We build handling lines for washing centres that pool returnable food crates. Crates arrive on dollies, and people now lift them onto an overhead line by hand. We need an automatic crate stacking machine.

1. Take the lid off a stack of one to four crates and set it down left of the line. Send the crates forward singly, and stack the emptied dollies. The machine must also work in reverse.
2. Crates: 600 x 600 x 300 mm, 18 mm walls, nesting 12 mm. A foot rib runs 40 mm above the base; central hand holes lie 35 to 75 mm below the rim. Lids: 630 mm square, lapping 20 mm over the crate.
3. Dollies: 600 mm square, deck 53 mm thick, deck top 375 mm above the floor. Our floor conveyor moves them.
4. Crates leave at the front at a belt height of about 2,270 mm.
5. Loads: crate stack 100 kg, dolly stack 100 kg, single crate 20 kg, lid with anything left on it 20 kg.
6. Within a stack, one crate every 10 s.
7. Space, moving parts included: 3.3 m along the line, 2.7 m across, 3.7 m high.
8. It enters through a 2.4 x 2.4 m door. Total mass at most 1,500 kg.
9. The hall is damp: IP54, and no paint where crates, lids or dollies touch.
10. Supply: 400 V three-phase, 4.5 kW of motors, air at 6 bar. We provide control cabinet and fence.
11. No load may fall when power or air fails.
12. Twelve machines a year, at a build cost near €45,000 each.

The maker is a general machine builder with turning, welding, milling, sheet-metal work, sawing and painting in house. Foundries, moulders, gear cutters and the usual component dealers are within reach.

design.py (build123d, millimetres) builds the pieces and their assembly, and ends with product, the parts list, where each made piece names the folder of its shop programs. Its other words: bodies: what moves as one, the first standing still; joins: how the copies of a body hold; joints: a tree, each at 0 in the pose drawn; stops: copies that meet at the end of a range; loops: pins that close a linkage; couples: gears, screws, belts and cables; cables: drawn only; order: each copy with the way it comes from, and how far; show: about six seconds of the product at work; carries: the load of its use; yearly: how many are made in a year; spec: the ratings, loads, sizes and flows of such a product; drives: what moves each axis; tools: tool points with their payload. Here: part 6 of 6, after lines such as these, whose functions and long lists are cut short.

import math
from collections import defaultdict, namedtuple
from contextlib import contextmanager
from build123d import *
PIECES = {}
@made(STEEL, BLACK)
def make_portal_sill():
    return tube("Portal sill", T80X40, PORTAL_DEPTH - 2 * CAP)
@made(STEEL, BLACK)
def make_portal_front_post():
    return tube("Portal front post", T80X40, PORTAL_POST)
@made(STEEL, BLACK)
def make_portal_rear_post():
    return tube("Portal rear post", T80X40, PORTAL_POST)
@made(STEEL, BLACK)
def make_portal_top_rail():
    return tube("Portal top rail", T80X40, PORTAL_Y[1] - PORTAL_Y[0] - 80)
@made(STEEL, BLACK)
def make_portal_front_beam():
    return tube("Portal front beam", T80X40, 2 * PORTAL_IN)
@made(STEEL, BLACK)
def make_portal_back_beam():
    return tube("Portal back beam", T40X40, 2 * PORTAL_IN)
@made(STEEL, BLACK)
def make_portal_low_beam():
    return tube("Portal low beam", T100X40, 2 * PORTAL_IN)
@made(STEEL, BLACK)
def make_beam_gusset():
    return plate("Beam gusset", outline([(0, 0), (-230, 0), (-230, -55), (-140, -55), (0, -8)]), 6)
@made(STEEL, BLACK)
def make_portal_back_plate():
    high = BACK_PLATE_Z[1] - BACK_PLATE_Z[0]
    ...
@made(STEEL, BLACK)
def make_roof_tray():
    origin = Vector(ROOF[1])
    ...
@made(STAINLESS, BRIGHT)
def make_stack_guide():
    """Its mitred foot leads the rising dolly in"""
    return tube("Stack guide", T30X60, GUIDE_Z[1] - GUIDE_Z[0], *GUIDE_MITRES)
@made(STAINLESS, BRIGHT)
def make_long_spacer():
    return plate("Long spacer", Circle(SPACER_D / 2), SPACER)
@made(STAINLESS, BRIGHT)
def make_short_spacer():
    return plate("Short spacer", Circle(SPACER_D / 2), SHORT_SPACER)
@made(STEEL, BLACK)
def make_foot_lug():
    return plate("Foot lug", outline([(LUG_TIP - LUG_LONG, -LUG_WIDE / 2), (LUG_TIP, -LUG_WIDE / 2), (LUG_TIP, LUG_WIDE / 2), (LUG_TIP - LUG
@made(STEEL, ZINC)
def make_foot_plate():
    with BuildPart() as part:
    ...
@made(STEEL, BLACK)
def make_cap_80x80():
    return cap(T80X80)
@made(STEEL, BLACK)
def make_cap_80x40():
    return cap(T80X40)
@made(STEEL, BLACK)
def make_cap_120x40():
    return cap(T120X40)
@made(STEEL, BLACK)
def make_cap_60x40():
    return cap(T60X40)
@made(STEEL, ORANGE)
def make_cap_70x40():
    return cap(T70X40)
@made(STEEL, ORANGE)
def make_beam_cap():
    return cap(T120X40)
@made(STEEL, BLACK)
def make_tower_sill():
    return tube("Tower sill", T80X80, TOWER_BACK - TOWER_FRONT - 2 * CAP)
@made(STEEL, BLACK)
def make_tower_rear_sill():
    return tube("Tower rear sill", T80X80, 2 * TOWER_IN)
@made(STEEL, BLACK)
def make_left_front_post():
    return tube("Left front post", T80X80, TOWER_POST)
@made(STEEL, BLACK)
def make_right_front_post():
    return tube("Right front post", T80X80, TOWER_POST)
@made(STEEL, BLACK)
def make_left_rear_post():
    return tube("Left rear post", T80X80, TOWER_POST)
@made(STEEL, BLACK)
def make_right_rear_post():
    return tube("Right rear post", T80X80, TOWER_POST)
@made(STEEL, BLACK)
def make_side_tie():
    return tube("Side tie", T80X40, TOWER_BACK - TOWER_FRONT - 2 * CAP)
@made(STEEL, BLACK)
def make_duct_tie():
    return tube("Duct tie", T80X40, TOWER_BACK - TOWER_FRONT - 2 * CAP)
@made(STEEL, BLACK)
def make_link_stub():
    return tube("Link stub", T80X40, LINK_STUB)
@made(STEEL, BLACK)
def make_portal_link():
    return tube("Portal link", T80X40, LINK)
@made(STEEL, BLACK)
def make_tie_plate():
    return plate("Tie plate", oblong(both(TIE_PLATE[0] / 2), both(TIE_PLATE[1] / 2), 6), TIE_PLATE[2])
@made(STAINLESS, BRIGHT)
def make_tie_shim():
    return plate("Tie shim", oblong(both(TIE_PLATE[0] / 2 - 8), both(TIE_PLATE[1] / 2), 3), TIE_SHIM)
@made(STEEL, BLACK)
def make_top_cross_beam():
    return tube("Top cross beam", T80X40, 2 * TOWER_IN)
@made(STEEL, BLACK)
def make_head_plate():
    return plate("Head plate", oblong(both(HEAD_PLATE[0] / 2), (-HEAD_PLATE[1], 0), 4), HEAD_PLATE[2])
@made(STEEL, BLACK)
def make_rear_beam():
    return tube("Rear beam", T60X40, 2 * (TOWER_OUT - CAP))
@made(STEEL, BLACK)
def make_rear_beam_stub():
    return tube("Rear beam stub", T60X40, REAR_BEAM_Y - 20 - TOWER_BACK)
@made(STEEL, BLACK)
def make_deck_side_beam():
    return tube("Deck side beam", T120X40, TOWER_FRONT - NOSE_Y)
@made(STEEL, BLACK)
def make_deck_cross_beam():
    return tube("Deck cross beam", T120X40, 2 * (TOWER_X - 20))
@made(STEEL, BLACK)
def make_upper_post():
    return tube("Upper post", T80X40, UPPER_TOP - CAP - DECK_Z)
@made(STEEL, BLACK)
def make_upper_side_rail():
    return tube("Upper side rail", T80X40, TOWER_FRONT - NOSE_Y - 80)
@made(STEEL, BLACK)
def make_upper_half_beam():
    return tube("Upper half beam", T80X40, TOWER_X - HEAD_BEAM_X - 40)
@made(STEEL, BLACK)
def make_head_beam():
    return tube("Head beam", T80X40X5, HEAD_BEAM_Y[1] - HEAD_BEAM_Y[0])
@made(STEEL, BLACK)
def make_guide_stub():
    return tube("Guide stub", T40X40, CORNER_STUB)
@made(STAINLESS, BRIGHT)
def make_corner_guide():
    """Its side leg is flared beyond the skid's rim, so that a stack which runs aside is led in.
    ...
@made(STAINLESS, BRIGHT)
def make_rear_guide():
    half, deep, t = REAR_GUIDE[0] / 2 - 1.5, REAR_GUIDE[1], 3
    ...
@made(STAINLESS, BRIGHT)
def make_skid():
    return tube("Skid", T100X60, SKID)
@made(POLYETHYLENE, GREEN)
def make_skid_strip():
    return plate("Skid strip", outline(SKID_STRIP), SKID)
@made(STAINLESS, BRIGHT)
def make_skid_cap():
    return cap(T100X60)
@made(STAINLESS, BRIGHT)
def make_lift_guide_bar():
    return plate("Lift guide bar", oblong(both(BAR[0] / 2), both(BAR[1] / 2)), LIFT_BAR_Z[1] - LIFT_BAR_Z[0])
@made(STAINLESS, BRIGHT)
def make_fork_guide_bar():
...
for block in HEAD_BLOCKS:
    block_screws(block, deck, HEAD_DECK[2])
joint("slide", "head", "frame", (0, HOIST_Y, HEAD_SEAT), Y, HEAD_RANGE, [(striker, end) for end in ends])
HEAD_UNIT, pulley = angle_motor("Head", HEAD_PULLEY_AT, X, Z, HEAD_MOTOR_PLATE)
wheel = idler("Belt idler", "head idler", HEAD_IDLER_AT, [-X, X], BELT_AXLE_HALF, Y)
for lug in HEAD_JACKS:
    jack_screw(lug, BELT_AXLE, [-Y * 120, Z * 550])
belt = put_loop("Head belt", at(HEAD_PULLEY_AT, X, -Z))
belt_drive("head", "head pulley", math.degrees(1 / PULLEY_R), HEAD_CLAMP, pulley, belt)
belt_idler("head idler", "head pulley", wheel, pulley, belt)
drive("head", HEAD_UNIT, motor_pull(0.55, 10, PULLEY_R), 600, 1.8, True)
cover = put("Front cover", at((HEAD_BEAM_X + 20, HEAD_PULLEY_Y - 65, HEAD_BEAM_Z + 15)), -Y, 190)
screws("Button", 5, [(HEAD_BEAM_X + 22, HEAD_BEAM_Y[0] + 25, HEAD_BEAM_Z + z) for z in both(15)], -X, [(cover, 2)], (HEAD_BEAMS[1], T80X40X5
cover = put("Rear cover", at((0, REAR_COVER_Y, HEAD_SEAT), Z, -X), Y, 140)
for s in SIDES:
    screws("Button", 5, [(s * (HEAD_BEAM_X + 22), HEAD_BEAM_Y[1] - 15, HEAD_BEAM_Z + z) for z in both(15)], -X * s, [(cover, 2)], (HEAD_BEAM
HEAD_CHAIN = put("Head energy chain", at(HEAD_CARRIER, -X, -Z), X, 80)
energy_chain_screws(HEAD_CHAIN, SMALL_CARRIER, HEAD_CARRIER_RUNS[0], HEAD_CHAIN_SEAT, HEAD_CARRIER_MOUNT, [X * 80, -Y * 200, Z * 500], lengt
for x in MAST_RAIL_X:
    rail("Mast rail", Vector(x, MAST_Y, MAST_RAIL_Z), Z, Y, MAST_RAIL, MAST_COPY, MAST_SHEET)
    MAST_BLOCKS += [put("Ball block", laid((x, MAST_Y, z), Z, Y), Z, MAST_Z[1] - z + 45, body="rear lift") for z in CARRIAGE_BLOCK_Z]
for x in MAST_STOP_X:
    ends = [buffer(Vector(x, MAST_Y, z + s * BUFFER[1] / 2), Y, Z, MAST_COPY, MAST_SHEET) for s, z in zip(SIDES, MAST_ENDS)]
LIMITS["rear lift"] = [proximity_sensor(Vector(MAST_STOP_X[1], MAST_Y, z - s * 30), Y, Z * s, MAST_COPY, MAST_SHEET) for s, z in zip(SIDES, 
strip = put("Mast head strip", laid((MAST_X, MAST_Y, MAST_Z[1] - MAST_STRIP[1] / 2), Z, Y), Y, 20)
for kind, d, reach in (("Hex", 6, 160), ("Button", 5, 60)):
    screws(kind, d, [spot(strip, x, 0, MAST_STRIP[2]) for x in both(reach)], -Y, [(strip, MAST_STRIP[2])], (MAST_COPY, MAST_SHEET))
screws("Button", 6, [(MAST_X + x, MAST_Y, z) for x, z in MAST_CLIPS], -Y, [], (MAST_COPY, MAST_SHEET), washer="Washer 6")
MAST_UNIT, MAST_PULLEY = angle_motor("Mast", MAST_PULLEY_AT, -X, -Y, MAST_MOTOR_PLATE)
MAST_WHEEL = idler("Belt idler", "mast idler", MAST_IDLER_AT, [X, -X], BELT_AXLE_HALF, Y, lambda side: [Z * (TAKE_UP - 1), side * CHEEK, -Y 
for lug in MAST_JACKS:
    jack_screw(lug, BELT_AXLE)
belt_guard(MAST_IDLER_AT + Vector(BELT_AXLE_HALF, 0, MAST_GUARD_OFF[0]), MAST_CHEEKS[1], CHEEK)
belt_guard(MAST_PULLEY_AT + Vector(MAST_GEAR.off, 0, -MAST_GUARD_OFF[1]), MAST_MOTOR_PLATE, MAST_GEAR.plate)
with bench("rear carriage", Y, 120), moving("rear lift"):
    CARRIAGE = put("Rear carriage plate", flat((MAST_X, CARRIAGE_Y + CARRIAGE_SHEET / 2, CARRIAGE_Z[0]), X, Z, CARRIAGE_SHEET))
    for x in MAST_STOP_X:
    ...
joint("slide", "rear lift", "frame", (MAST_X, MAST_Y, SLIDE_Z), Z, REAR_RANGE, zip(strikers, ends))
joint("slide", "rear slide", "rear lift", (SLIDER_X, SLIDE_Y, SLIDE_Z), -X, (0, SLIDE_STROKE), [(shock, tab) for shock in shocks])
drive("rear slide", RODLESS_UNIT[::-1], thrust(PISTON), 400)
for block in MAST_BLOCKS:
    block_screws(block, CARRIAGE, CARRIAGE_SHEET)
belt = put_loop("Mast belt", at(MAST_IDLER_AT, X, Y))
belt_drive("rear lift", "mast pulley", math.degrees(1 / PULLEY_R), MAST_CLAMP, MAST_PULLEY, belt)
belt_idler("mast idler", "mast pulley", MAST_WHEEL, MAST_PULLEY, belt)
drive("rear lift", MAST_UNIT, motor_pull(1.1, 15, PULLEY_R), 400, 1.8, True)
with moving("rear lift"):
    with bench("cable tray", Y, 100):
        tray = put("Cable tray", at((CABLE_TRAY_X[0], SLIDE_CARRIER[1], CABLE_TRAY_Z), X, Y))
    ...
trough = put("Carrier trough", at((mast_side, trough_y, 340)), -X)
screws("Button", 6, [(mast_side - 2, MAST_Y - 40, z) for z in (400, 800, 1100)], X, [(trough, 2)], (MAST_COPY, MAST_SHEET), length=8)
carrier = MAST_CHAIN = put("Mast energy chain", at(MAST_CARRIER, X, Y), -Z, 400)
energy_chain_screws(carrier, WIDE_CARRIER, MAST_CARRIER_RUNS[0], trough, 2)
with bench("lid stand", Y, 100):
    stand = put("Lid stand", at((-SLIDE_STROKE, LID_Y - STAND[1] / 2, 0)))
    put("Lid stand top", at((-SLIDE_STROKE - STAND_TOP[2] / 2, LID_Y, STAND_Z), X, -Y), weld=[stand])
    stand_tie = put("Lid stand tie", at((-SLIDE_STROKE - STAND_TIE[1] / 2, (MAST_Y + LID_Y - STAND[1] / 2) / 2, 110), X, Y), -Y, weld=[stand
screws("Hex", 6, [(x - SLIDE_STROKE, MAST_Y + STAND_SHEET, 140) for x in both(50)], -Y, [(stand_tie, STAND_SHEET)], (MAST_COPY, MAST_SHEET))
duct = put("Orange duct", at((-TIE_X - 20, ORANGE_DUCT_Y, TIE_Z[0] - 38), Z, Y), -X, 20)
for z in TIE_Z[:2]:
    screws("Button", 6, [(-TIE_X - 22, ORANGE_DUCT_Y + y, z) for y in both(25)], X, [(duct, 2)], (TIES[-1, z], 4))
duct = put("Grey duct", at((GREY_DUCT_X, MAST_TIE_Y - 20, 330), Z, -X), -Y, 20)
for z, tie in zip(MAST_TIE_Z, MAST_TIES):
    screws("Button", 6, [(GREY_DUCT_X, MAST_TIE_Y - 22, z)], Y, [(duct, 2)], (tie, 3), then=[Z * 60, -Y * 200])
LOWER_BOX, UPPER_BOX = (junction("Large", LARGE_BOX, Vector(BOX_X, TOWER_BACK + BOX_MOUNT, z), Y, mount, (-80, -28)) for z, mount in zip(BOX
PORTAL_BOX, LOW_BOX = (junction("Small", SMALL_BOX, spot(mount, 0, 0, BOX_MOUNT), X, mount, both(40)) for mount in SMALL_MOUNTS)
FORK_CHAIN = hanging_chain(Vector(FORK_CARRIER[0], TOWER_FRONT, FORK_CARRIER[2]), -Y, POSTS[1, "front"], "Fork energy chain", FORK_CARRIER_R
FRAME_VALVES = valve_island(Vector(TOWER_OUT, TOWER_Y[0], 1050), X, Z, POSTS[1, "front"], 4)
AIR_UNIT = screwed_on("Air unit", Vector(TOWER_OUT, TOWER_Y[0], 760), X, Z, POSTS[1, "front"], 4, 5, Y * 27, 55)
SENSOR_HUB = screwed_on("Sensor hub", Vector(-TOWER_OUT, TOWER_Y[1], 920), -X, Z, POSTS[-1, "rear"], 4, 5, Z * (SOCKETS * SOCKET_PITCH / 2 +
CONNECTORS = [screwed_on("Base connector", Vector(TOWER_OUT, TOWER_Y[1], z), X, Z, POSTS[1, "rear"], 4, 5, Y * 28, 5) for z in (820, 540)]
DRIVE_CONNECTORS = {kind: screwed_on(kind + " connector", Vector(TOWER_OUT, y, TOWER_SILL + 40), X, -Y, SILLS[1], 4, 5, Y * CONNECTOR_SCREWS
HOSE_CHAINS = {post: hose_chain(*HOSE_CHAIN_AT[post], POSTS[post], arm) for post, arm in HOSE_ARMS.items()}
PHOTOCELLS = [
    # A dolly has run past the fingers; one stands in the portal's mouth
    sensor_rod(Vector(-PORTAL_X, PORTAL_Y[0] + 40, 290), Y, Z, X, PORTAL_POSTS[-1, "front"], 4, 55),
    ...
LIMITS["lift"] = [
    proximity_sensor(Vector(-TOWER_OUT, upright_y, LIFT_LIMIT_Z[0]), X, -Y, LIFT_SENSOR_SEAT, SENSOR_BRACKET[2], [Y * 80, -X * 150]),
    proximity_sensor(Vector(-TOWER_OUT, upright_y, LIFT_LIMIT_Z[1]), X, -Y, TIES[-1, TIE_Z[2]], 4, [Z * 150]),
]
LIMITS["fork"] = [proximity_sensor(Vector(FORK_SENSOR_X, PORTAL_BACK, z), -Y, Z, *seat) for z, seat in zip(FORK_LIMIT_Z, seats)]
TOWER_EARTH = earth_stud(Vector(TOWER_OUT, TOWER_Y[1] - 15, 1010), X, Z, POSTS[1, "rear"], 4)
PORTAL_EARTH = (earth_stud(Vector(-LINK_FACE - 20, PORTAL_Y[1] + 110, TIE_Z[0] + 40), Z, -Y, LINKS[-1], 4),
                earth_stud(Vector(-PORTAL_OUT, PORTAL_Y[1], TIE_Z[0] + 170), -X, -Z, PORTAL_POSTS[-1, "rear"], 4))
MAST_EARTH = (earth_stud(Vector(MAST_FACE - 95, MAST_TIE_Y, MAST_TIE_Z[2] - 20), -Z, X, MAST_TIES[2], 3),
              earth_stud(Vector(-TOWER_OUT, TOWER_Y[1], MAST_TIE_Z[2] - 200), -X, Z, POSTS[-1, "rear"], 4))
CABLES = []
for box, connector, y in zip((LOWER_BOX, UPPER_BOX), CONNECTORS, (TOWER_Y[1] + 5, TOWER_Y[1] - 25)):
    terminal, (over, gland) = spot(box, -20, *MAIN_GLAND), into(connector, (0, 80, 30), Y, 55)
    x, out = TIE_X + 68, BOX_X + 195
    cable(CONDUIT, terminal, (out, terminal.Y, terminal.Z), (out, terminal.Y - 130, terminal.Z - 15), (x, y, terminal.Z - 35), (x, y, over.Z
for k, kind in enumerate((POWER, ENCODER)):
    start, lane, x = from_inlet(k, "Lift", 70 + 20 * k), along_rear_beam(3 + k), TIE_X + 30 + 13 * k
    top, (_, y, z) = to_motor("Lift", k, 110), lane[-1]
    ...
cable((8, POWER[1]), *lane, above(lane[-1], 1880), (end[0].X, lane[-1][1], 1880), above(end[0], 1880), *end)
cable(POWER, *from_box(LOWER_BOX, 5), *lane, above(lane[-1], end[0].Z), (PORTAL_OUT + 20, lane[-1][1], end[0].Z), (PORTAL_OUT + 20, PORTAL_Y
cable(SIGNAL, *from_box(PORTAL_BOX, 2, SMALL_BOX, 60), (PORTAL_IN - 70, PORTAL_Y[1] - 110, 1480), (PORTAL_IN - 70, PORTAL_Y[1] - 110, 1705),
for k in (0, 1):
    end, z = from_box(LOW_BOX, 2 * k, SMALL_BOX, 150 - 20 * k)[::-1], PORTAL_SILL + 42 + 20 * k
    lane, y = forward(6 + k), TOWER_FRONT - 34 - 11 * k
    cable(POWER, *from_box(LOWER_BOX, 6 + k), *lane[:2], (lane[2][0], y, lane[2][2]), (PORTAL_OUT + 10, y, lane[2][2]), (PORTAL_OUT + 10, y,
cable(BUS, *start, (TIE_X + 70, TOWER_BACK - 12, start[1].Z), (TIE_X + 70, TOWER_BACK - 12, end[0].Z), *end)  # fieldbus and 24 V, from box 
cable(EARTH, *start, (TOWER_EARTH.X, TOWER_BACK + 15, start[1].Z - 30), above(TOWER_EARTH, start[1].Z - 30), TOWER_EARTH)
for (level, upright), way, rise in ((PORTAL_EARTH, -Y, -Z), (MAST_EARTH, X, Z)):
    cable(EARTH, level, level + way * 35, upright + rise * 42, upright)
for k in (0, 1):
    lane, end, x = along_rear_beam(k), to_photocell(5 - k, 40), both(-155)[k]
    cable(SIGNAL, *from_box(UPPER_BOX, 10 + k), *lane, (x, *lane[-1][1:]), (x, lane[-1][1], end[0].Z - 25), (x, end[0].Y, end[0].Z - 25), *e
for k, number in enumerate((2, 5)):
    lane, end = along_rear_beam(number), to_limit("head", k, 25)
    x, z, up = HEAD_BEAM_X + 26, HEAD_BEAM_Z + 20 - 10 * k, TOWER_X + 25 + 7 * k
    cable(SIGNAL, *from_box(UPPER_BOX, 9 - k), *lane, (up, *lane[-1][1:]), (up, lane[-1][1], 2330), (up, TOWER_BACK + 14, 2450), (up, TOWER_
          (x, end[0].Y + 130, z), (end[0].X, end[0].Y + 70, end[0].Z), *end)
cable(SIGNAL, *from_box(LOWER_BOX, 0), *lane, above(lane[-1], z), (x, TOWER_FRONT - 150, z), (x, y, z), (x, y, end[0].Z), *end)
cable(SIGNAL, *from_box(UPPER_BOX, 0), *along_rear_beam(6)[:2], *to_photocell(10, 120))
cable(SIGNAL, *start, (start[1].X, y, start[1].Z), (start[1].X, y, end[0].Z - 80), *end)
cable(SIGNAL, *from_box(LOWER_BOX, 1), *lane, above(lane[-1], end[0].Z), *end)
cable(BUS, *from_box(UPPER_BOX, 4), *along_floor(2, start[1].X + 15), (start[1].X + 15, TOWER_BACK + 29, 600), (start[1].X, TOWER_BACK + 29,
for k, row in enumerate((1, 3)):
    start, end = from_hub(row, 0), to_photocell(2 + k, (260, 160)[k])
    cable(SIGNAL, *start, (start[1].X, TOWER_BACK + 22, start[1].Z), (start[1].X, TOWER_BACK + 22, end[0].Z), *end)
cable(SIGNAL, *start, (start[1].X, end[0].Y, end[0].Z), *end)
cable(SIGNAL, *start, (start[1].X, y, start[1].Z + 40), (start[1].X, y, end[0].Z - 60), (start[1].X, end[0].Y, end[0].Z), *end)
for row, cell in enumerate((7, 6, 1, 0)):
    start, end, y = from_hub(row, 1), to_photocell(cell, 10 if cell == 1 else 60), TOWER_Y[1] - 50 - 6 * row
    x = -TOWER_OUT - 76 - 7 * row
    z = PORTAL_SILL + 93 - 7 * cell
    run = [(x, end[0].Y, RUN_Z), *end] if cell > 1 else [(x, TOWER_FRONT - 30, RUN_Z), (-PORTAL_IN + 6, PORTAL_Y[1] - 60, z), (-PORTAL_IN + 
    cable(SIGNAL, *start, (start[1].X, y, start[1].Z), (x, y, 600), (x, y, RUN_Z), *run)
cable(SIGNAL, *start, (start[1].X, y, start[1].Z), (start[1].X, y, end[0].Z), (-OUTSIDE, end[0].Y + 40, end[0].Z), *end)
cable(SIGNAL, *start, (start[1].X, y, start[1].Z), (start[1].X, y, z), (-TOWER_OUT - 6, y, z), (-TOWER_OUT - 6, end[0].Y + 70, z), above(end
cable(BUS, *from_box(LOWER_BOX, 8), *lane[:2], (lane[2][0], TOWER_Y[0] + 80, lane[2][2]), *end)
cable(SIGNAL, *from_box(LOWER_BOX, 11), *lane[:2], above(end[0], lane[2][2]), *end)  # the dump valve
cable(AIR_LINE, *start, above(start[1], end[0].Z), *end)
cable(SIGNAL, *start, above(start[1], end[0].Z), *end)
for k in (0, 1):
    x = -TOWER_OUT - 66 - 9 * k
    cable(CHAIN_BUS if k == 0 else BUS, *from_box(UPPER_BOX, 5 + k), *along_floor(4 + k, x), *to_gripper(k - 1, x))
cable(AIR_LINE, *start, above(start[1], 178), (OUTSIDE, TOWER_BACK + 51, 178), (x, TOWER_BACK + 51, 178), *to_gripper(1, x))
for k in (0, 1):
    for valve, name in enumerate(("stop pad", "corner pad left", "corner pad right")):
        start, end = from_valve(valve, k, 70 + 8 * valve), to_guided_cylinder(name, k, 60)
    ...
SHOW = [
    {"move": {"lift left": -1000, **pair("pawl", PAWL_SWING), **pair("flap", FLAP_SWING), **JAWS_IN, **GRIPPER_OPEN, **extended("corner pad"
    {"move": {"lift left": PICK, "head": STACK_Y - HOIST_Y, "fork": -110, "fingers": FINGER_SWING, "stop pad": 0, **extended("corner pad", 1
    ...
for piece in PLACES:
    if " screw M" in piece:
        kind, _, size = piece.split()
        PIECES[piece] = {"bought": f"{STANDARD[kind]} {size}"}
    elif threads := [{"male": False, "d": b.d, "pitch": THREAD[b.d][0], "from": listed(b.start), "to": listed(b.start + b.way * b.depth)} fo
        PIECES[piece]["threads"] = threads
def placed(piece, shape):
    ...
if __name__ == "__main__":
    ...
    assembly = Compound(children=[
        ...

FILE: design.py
        *placed("Sensor lug", make_sensor_lug()),  # Sensor lug
        *placed("Front cover", make_front_cover()),  # Front cover
        *placed("Rear cover", make_rear_cover()),  # Rear cover
        *placed("Head deck", make_head_deck()),  # Head deck
        *placed("Clamp riser", make_clamp_riser()),  # Clamp riser
        *placed("Head tube", make_head_tube()),  # Head tube
        *placed("Head carrier mount", make_head_carrier_mount()),  # Head carrier mount
        *placed("Head front bar", make_head_front_bar()),  # Head front bar
        *placed("Head rear bar", make_head_rear_bar()),  # Head rear bar
        *placed("Hoist mount", make_hoist_mount()),  # Hoist mount
        *placed("Head cylinder plate", make_head_cylinder_plate()),  # Head cylinder plate
        *placed("Head jaw", make_head_jaw()),  # Head jaw
        *placed("Left conveyor side", make_left_conveyor_side()),  # Left conveyor side
        *placed("Right conveyor side", make_right_conveyor_side()),  # Right conveyor side
        *placed("Flange pad", make_flange_pad()),  # Flange pad
        *placed("Conveyor jack lug", make_conveyor_jack_lug()),  # Conveyor jack lug
        *placed("Slider bed", make_slider_bed()),  # Slider bed
        *placed("Nose bar", make_nose_bar()),  # Nose bar
        *placed("Drum shell", make_drum_shell()),  # Drum shell
        *placed("Drum disc", make_drum_disc()),  # Drum disc
        *placed("Drum shaft", make_drum_shaft()),  # Drum shaft
        *placed("Conveyor guide", make_conveyor_guide()),  # Conveyor guide
        *placed("Stop pad mount", make_stop_pad_mount()),  # Stop pad mount
        *placed("Stop pad", make_stop_pad()),  # Stop pad
        *placed("Stop pad bar", make_stop_pad_bar()),  # Stop pad bar
        *placed("Corner pad arm", make_corner_pad_arm()),  # Corner pad arm
        *placed("Corner pad mount", make_corner_pad_mount()),  # Corner pad mount
        *placed("Corner pad plate", make_corner_pad_plate()),  # Corner pad plate
        *placed("Corner pad finger", make_corner_pad_finger()),  # Corner pad finger
        *placed("Gate arm", make_gate_arm()),  # Gate arm
        *placed("Gate finger", make_gate_finger()),  # Gate finger
        *placed("Box mount", make_box_mount()),  # Box mount
        *placed("Small box mount", make_small_box_mount()),  # Small box mount
        *placed("Sensor bracket", make_sensor_bracket()),  # Sensor bracket
        *placed("Rod plate", make_rod_plate()),  # Rod plate
        *placed("Sensor rod", make_sensor_rod()),  # Sensor rod
        *placed("Rod foot", make_rod_foot()),  # Rod foot
        *placed("Hose chain arm", make_hose_chain_arm()),  # Hose chain arm
        *placed("Lift motor", make_lift_motor()),  # Lift motor
        *placed("Lift motor output", make_lift_motor_output()),  # Lift motor output
        *placed("Shaft collar", make_shaft_collar()),  # Shaft collar
        *placed("Torque bush", make_torque_bush()),  # Torque bush
        *placed("Torque sleeve", make_torque_sleeve()),  # Torque sleeve
        *placed("Fork motor", make_fork_motor()),  # Fork motor
        *placed("Fork motor output", make_fork_motor_output()),  # Fork motor output
        *placed("Mast motor", make_mast_motor()),  # Mast motor
        *placed("Mast motor output", make_mast_motor_output()),  # Mast motor output
        *placed("Head motor", make_head_motor()),  # Head motor
        *placed("Head motor output", make_head_motor_output()),  # Head motor output
        *placed("Drum motor", make_drum_motor()),  # Drum motor
        *placed("Drum motor shell", make_drum_motor_shell()),  # Drum motor shell
        *placed("Pillow block", make_pillow_block()),  # Pillow block
        *placed("Pillow block ring", make_pillow_block_ring()),  # Pillow block ring
        *placed("Flange bearing", make_flange_bearing()),  # Flange bearing
        *placed("Flange bearing ring", make_flange_bearing_ring()),  # Flange bearing ring
        *placed("Bearing cap", make_bearing_cap()),  # Bearing cap
        *placed("Lift chain", make_lift_chain()),  # Lift chain
        *placed("Fork chain", make_fork_chain()),  # Fork chain
        *placed("Lift sprocket", make_lift_sprocket()),  # Lift sprocket
        *placed("Fork sprocket", make_fork_sprocket()),  # Fork sprocket
        *placed("Lift idler", make_lift_idler()),  # Lift idler
        *placed("Lift idler sleeve", make_lift_idler_sleeve()),  # Lift idler sleeve
        *placed("Fork idler", make_fork_idler()),  # Fork idler
        *placed("Fork idler sleeve", make_fork_idler_sleeve()),  # Fork idler sleeve
        *placed("Chain anchor", make_chain_anchor()),  # Chain anchor
        *placed("Mast belt", make_mast_belt()),  # Mast belt
        *placed("Head belt", make_head_belt()),  # Head belt
        *placed("Mast pulley", make_mast_pulley()),  # Mast pulley
        *placed("Head pulley", make_head_pulley()),  # Head pulley
        *placed("Belt idler", make_belt_idler()),  # Belt idler
        *placed("Belt idler sleeve", make_belt_idler_sleeve()),  # Belt idler sleeve
        *placed("Belt clamp", make_belt_clamp()),  # Belt clamp
        *placed("Conveyor belt", make_conveyor_belt()),  # Conveyor belt
        *placed("Mast rail", make_mast_rail()),  # Mast rail
        *placed("Slide rail", make_slide_rail()),  # Slide rail
        *placed("Head rail", make_head_rail()),  # Head rail
        *placed("Ball block", make_ball_block()),  # Ball block
        *placed("Buffer", make_buffer()),  # Buffer
        *placed("Block insert", make_block_insert()),  # Block insert
        *placed("Bush", make_bush()),  # Bush
        *placed("Key 10", make_key_10()),  # Key 10
        *placed("Gear key", make_gear_key()),  # Gear key
        *placed("Key 8", make_key_8()),  # Key 8
        *placed("Key 6", make_key_6()),  # Key 6
        *placed("Round cylinder", make_round_cylinder()),  # Round cylinder
        *placed("Round cylinder rod", make_round_cylinder_rod()),  # Round cylinder rod
        *placed("Locking cylinder", make_locking_cylinder()),  # Locking cylinder
        *placed("Locking cylinder rod", make_locking_cylinder_rod()),  # Locking cylinder rod
        *placed("Finger cylinder", make_finger_cylinder()),  # Finger cylinder
        *placed("Finger cylinder rod", make_finger_cylinder_rod()),  # Finger cylinder rod
        *placed("Shoulder screw", make_shoulder_screw()),  # Shoulder screw
        *placed("Short guided cylinder", make_short_guided_cylinder()),  # Short guided cylinder
        *placed("Short guided rods", make_short_guided_rods()),  # Short guided rods
        *placed("Long guided cylinder", make_long_guided_cylinder()),  # Long guided cylinder
        *placed("Long guided rods", make_long_guided_rods()),  # Long guided rods
        *placed("Hoist guided cylinder", make_hoist_guided_cylinder()),  # Hoist guided cylinder
        *placed("Hoist guided rods", make_hoist_guided_rods()),  # Hoist guided rods
        *placed("Rodless cylinder", make_rodless_cylinder()),  # Rodless cylinder
        *placed("Rodless slider", make_rodless_slider()),  # Rodless slider
        *placed("Floating coupling", make_floating_coupling()),  # Floating coupling
        *placed("Shock absorber", make_shock_absorber()),  # Shock absorber
        *placed("Shock nut", make_shock_nut()),  # Shock nut
        *placed("Valve island", make_valve_island()),  # Valve island
        *placed("Air unit", make_air_unit()),  # Air unit
        *placed("Lift energy chain", make_lift_energy_chain()),  # Lift energy chain
        *placed("Mast energy chain", make_mast_energy_chain()),  # Mast energy chain
        *placed("Slide energy chain", make_slide_energy_chain()),  # Slide energy chain
        *placed("Fork energy chain", make_fork_energy_chain()),  # Fork energy chain
        *placed("Head energy chain", make_head_energy_chain()),  # Head energy chain
        *placed("Hose chain", make_hose_chain()),  # Hose chain
        *placed("Chain bracket", make_chain_bracket()),  # Chain bracket
        *placed("Large box", make_large_box()),  # Large box
        *placed("Large lid", make_large_lid()),  # Large lid
        *placed("Small box", make_small_box()),  # Small box
        *placed("Small lid", make_small_lid()),  # Small lid
        *placed("Photocell", make_photocell()),  # Photocell
        *placed("Tilted photocell", make_tilted_photocell()),  # Tilted photocell
        *placed("Proximity sensor", make_proximity_sensor()),  # Proximity sensor
        *placed("Sensor hub", make_sensor_hub()),  # Sensor hub
        *placed("Base connector", make_base_connector()),  # Base connector
        *placed("Motor connector", make_motor_connector()),  # Motor connector
        *placed("Encoder connector", make_encoder_connector()),  # Encoder connector
        *placed("Washer 6", make_washer_6()),  # Washer 6
        *placed("Lock washer", make_lock_washer()),  # Lock washer
        *placed("Earth lug", make_earth_lug()),  # Earth lug
        *placed("Washer 12", make_washer_12()),  # Washer 12
        *placed("Washer 14", make_washer_14()),  # Washer 14
        *placed("Thick washer 8", make_thick_washer_8()),  # Thick washer 8
        *placed("Thick washer 10", make_thick_washer_10()),  # Thick washer 10
        *placed("Large washer 12", make_large_washer_12()),  # Large washer 12
        *placed("Lock nut", make_lock_nut()),  # Lock nut
        *placed("Rivet nut 5", make_rivet_nut_5()),  # Rivet nut 5
        *placed("Rivet nut 6", make_rivet_nut_6()),  # Rivet nut 6
        *placed("Long rivet nut 5", make_long_rivet_nut_5()),  # Long rivet nut 5
        *placed("Long rivet nut 6", make_long_rivet_nut_6()),  # Long rivet nut 6
        *placed("Long rivet nut 8", make_long_rivet_nut_8()),  # Long rivet nut 8
        *placed("Long rivet nut 10", make_long_rivet_nut_10()),  # Long rivet nut 10
        *placed("Foot stud", make_foot_stud()),  # Foot stud
        *placed("Foot nut", make_foot_nut()),  # Foot nut
        *placed("Button screw M5x8", make_screw("Button", 5, 8)),  # Button screw M5x8
        *placed("Button screw M5x10", make_screw("Button", 5, 10)),  # Button screw M5x10
        *placed("Button screw M5x16", make_screw("Button", 5, 16)),  # Button screw M5x16
        *placed("Button screw M5x20", make_screw("Button", 5, 20)),  # Button screw M5x20
        *placed("Button screw M6x8", make_screw("Button", 6, 8)),  # Button screw M6x8
        *placed("Button screw M6x12", make_screw("Button", 6, 12)),  # Button screw M6x12
        *placed("Button screw M6x16", make_screw("Button", 6, 16)),  # Button screw M6x16
        *placed("Button screw M6x20", make_screw("Button", 6, 20)),  # Button screw M6x20
        *placed("Cap screw M4x8", make_screw("Cap", 4, 8)),  # Cap screw M4x8
        *placed("Cap screw M4x12", make_screw("Cap", 4, 12)),  # Cap screw M4x12
        *placed("Cap screw M4x16", make_screw("Cap", 4, 16)),  # Cap screw M4x16
        *placed("Cap screw M4x30", make_screw("Cap", 4, 30)),  # Cap screw M4x30
        *placed("Cap screw M5x12", make_screw("Cap", 5, 12)),  # Cap screw M5x12
        *placed("Cap screw M5x16", make_screw("Cap", 5, 16)),  # Cap screw M5x16
        *placed("Cap screw M5x20", make_screw("Cap", 5, 20)),  # Cap screw M5x20
        *placed("Cap screw M5x35", make_screw("Cap", 5, 35)),  # Cap screw M5x35
        *placed("Cap screw M5x70", make_screw("Cap", 5, 70)),  # Cap screw M5x70
        *placed("Cap screw M6x12", make_screw("Cap", 6, 12)),  # Cap screw M6x12
        *placed("Cap screw M6x16", make_screw("Cap", 6, 16)),  # Cap screw M6x16
        *placed("Cap screw M6x20", make_screw("Cap", 6, 20)),  # Cap screw M6x20
        *placed("Cap screw M6x25", make_screw("Cap", 6, 25)),  # Cap screw M6x25
        *placed("Cap screw M6x30", make_screw("Cap", 6, 30)),  # Cap screw M6x30
        *placed("Cap screw M6x35", make_screw("Cap", 6, 35)),  # Cap screw M6x35
        *placed("Cap screw M6x50", make_screw("Cap", 6, 50)),  # Cap screw M6x50
        *placed("Cap screw M6x55", make_screw("Cap", 6, 55)),  # Cap screw M6x55
        *placed("Cap screw M6x60", make_screw("Cap", 6, 60)),  # Cap screw M6x60
        *placed("Cap screw M6x65", make_screw("Cap", 6, 65)),  # Cap screw M6x65
        *placed("Cap screw M6x90", make_screw("Cap", 6, 90)),  # Cap screw M6x90
        *placed("Cap screw M6x100", make_screw("Cap", 6, 100)),  # Cap screw M6x100
        *placed("Cap screw M8x16", make_screw("Cap", 8, 16)),  # Cap screw M8x16
        *placed("Cap screw M8x20", make_screw("Cap", 8, 20)),  # Cap screw M8x20
        *placed("Cap screw M8x30", make_screw("Cap", 8, 30)),  # Cap screw M8x30
        *placed("Cap screw M8x35", make_screw("Cap", 8, 35)),  # Cap screw M8x35
        *placed("Cap screw M8x50", make_screw("Cap", 8, 50)),  # Cap screw M8x50
        *placed("Cap screw M8x120", make_screw("Cap", 8, 120)),  # Cap screw M8x120
        *placed("Flat screw M4x20", make_screw("Flat", 4, 20)),  # Flat screw M4x20
        *placed("Flat screw M6x20", make_screw("Flat", 6, 20)),  # Flat screw M6x20
        *placed("Flat screw M6x30", make_screw("Flat", 6, 30)),  # Flat screw M6x30
        *placed("Flat screw M6x40", make_screw("Flat", 6, 40)),  # Flat screw M6x40
        *placed("Flat screw M8x25", make_screw("Flat", 8, 25)),  # Flat screw M8x25
        *placed("Hex screw M6x10", make_screw("Hex", 6, 10)),  # Hex screw M6x10
        *placed("Hex screw M6x16", make_screw("Hex", 6, 16)),  # Hex screw M6x16
        *placed("Hex screw M6x20", make_screw("Hex", 6, 20)),  # Hex screw M6x20
        *placed("Hex screw M6x25", make_screw("Hex", 6, 25)),  # Hex screw M6x25
        *placed("Hex screw M8x20", make_screw("Hex", 8, 20)),  # Hex screw M8x20
        *placed("Hex screw M8x25", make_screw("Hex", 8, 25)),  # Hex screw M8x25
        *placed("Hex screw M8x40", make_screw("Hex", 8, 40)),  # Hex screw M8x40
        *placed("Hex screw M10x25", make_screw("Hex", 10, 25)),  # Hex screw M10x25
        *placed("Hex screw M10x40", make_screw("Hex", 10, 40)),  # Hex screw M10x40
        *placed("Hex screw M12x25", make_screw("Hex", 12, 25)),  # Hex screw M12x25
        *placed("Hex screw M12x45", make_screw("Hex", 12, 45)),  # Hex screw M12x45
        *placed("Hex screw M14x35", make_screw("Hex", 14, 35)),  # Hex screw M14x35
        *placed("Set screw M6x8", make_screw("Set", 6, 8)),  # Set screw M6x8
        *placed("Set screw M8x10", make_screw("Set", 8, 10)),  # Set screw M8x10
    ])

product = {
    "name": "Automatic crate stacking machine",
    "yearly": 12,
    "pieces": PIECES,
    "bodies": {body: [copy for copy in BODY_OF if BODY_OF[copy] == body] for body in dict.fromkeys(BODY_OF.values())},
    "joins": JOINS,
    "joints": JOINTS,
    "stops": STOPS,
    "loops": LOOPS,
    "couples": COUPLES,
    "drives": DRIVES,
    "tools": TOOLS,
    "cables": CABLES,
    "order": ORDER,
    "show": SHOW,
    "carries": [{"on": ["Pawl-1", "Pawl-2"], "newtons": 1000}, {"on": ["Flap plate-1", "Flap plate-2"], "newtons": 1000}],  # a stack of 100 kg
    "spec": {
        "grams": 1150000,
        "size": [None, None, 3300],
        "volts": 400,
        "watts": 4500,
        "ip": 54,
    },
}
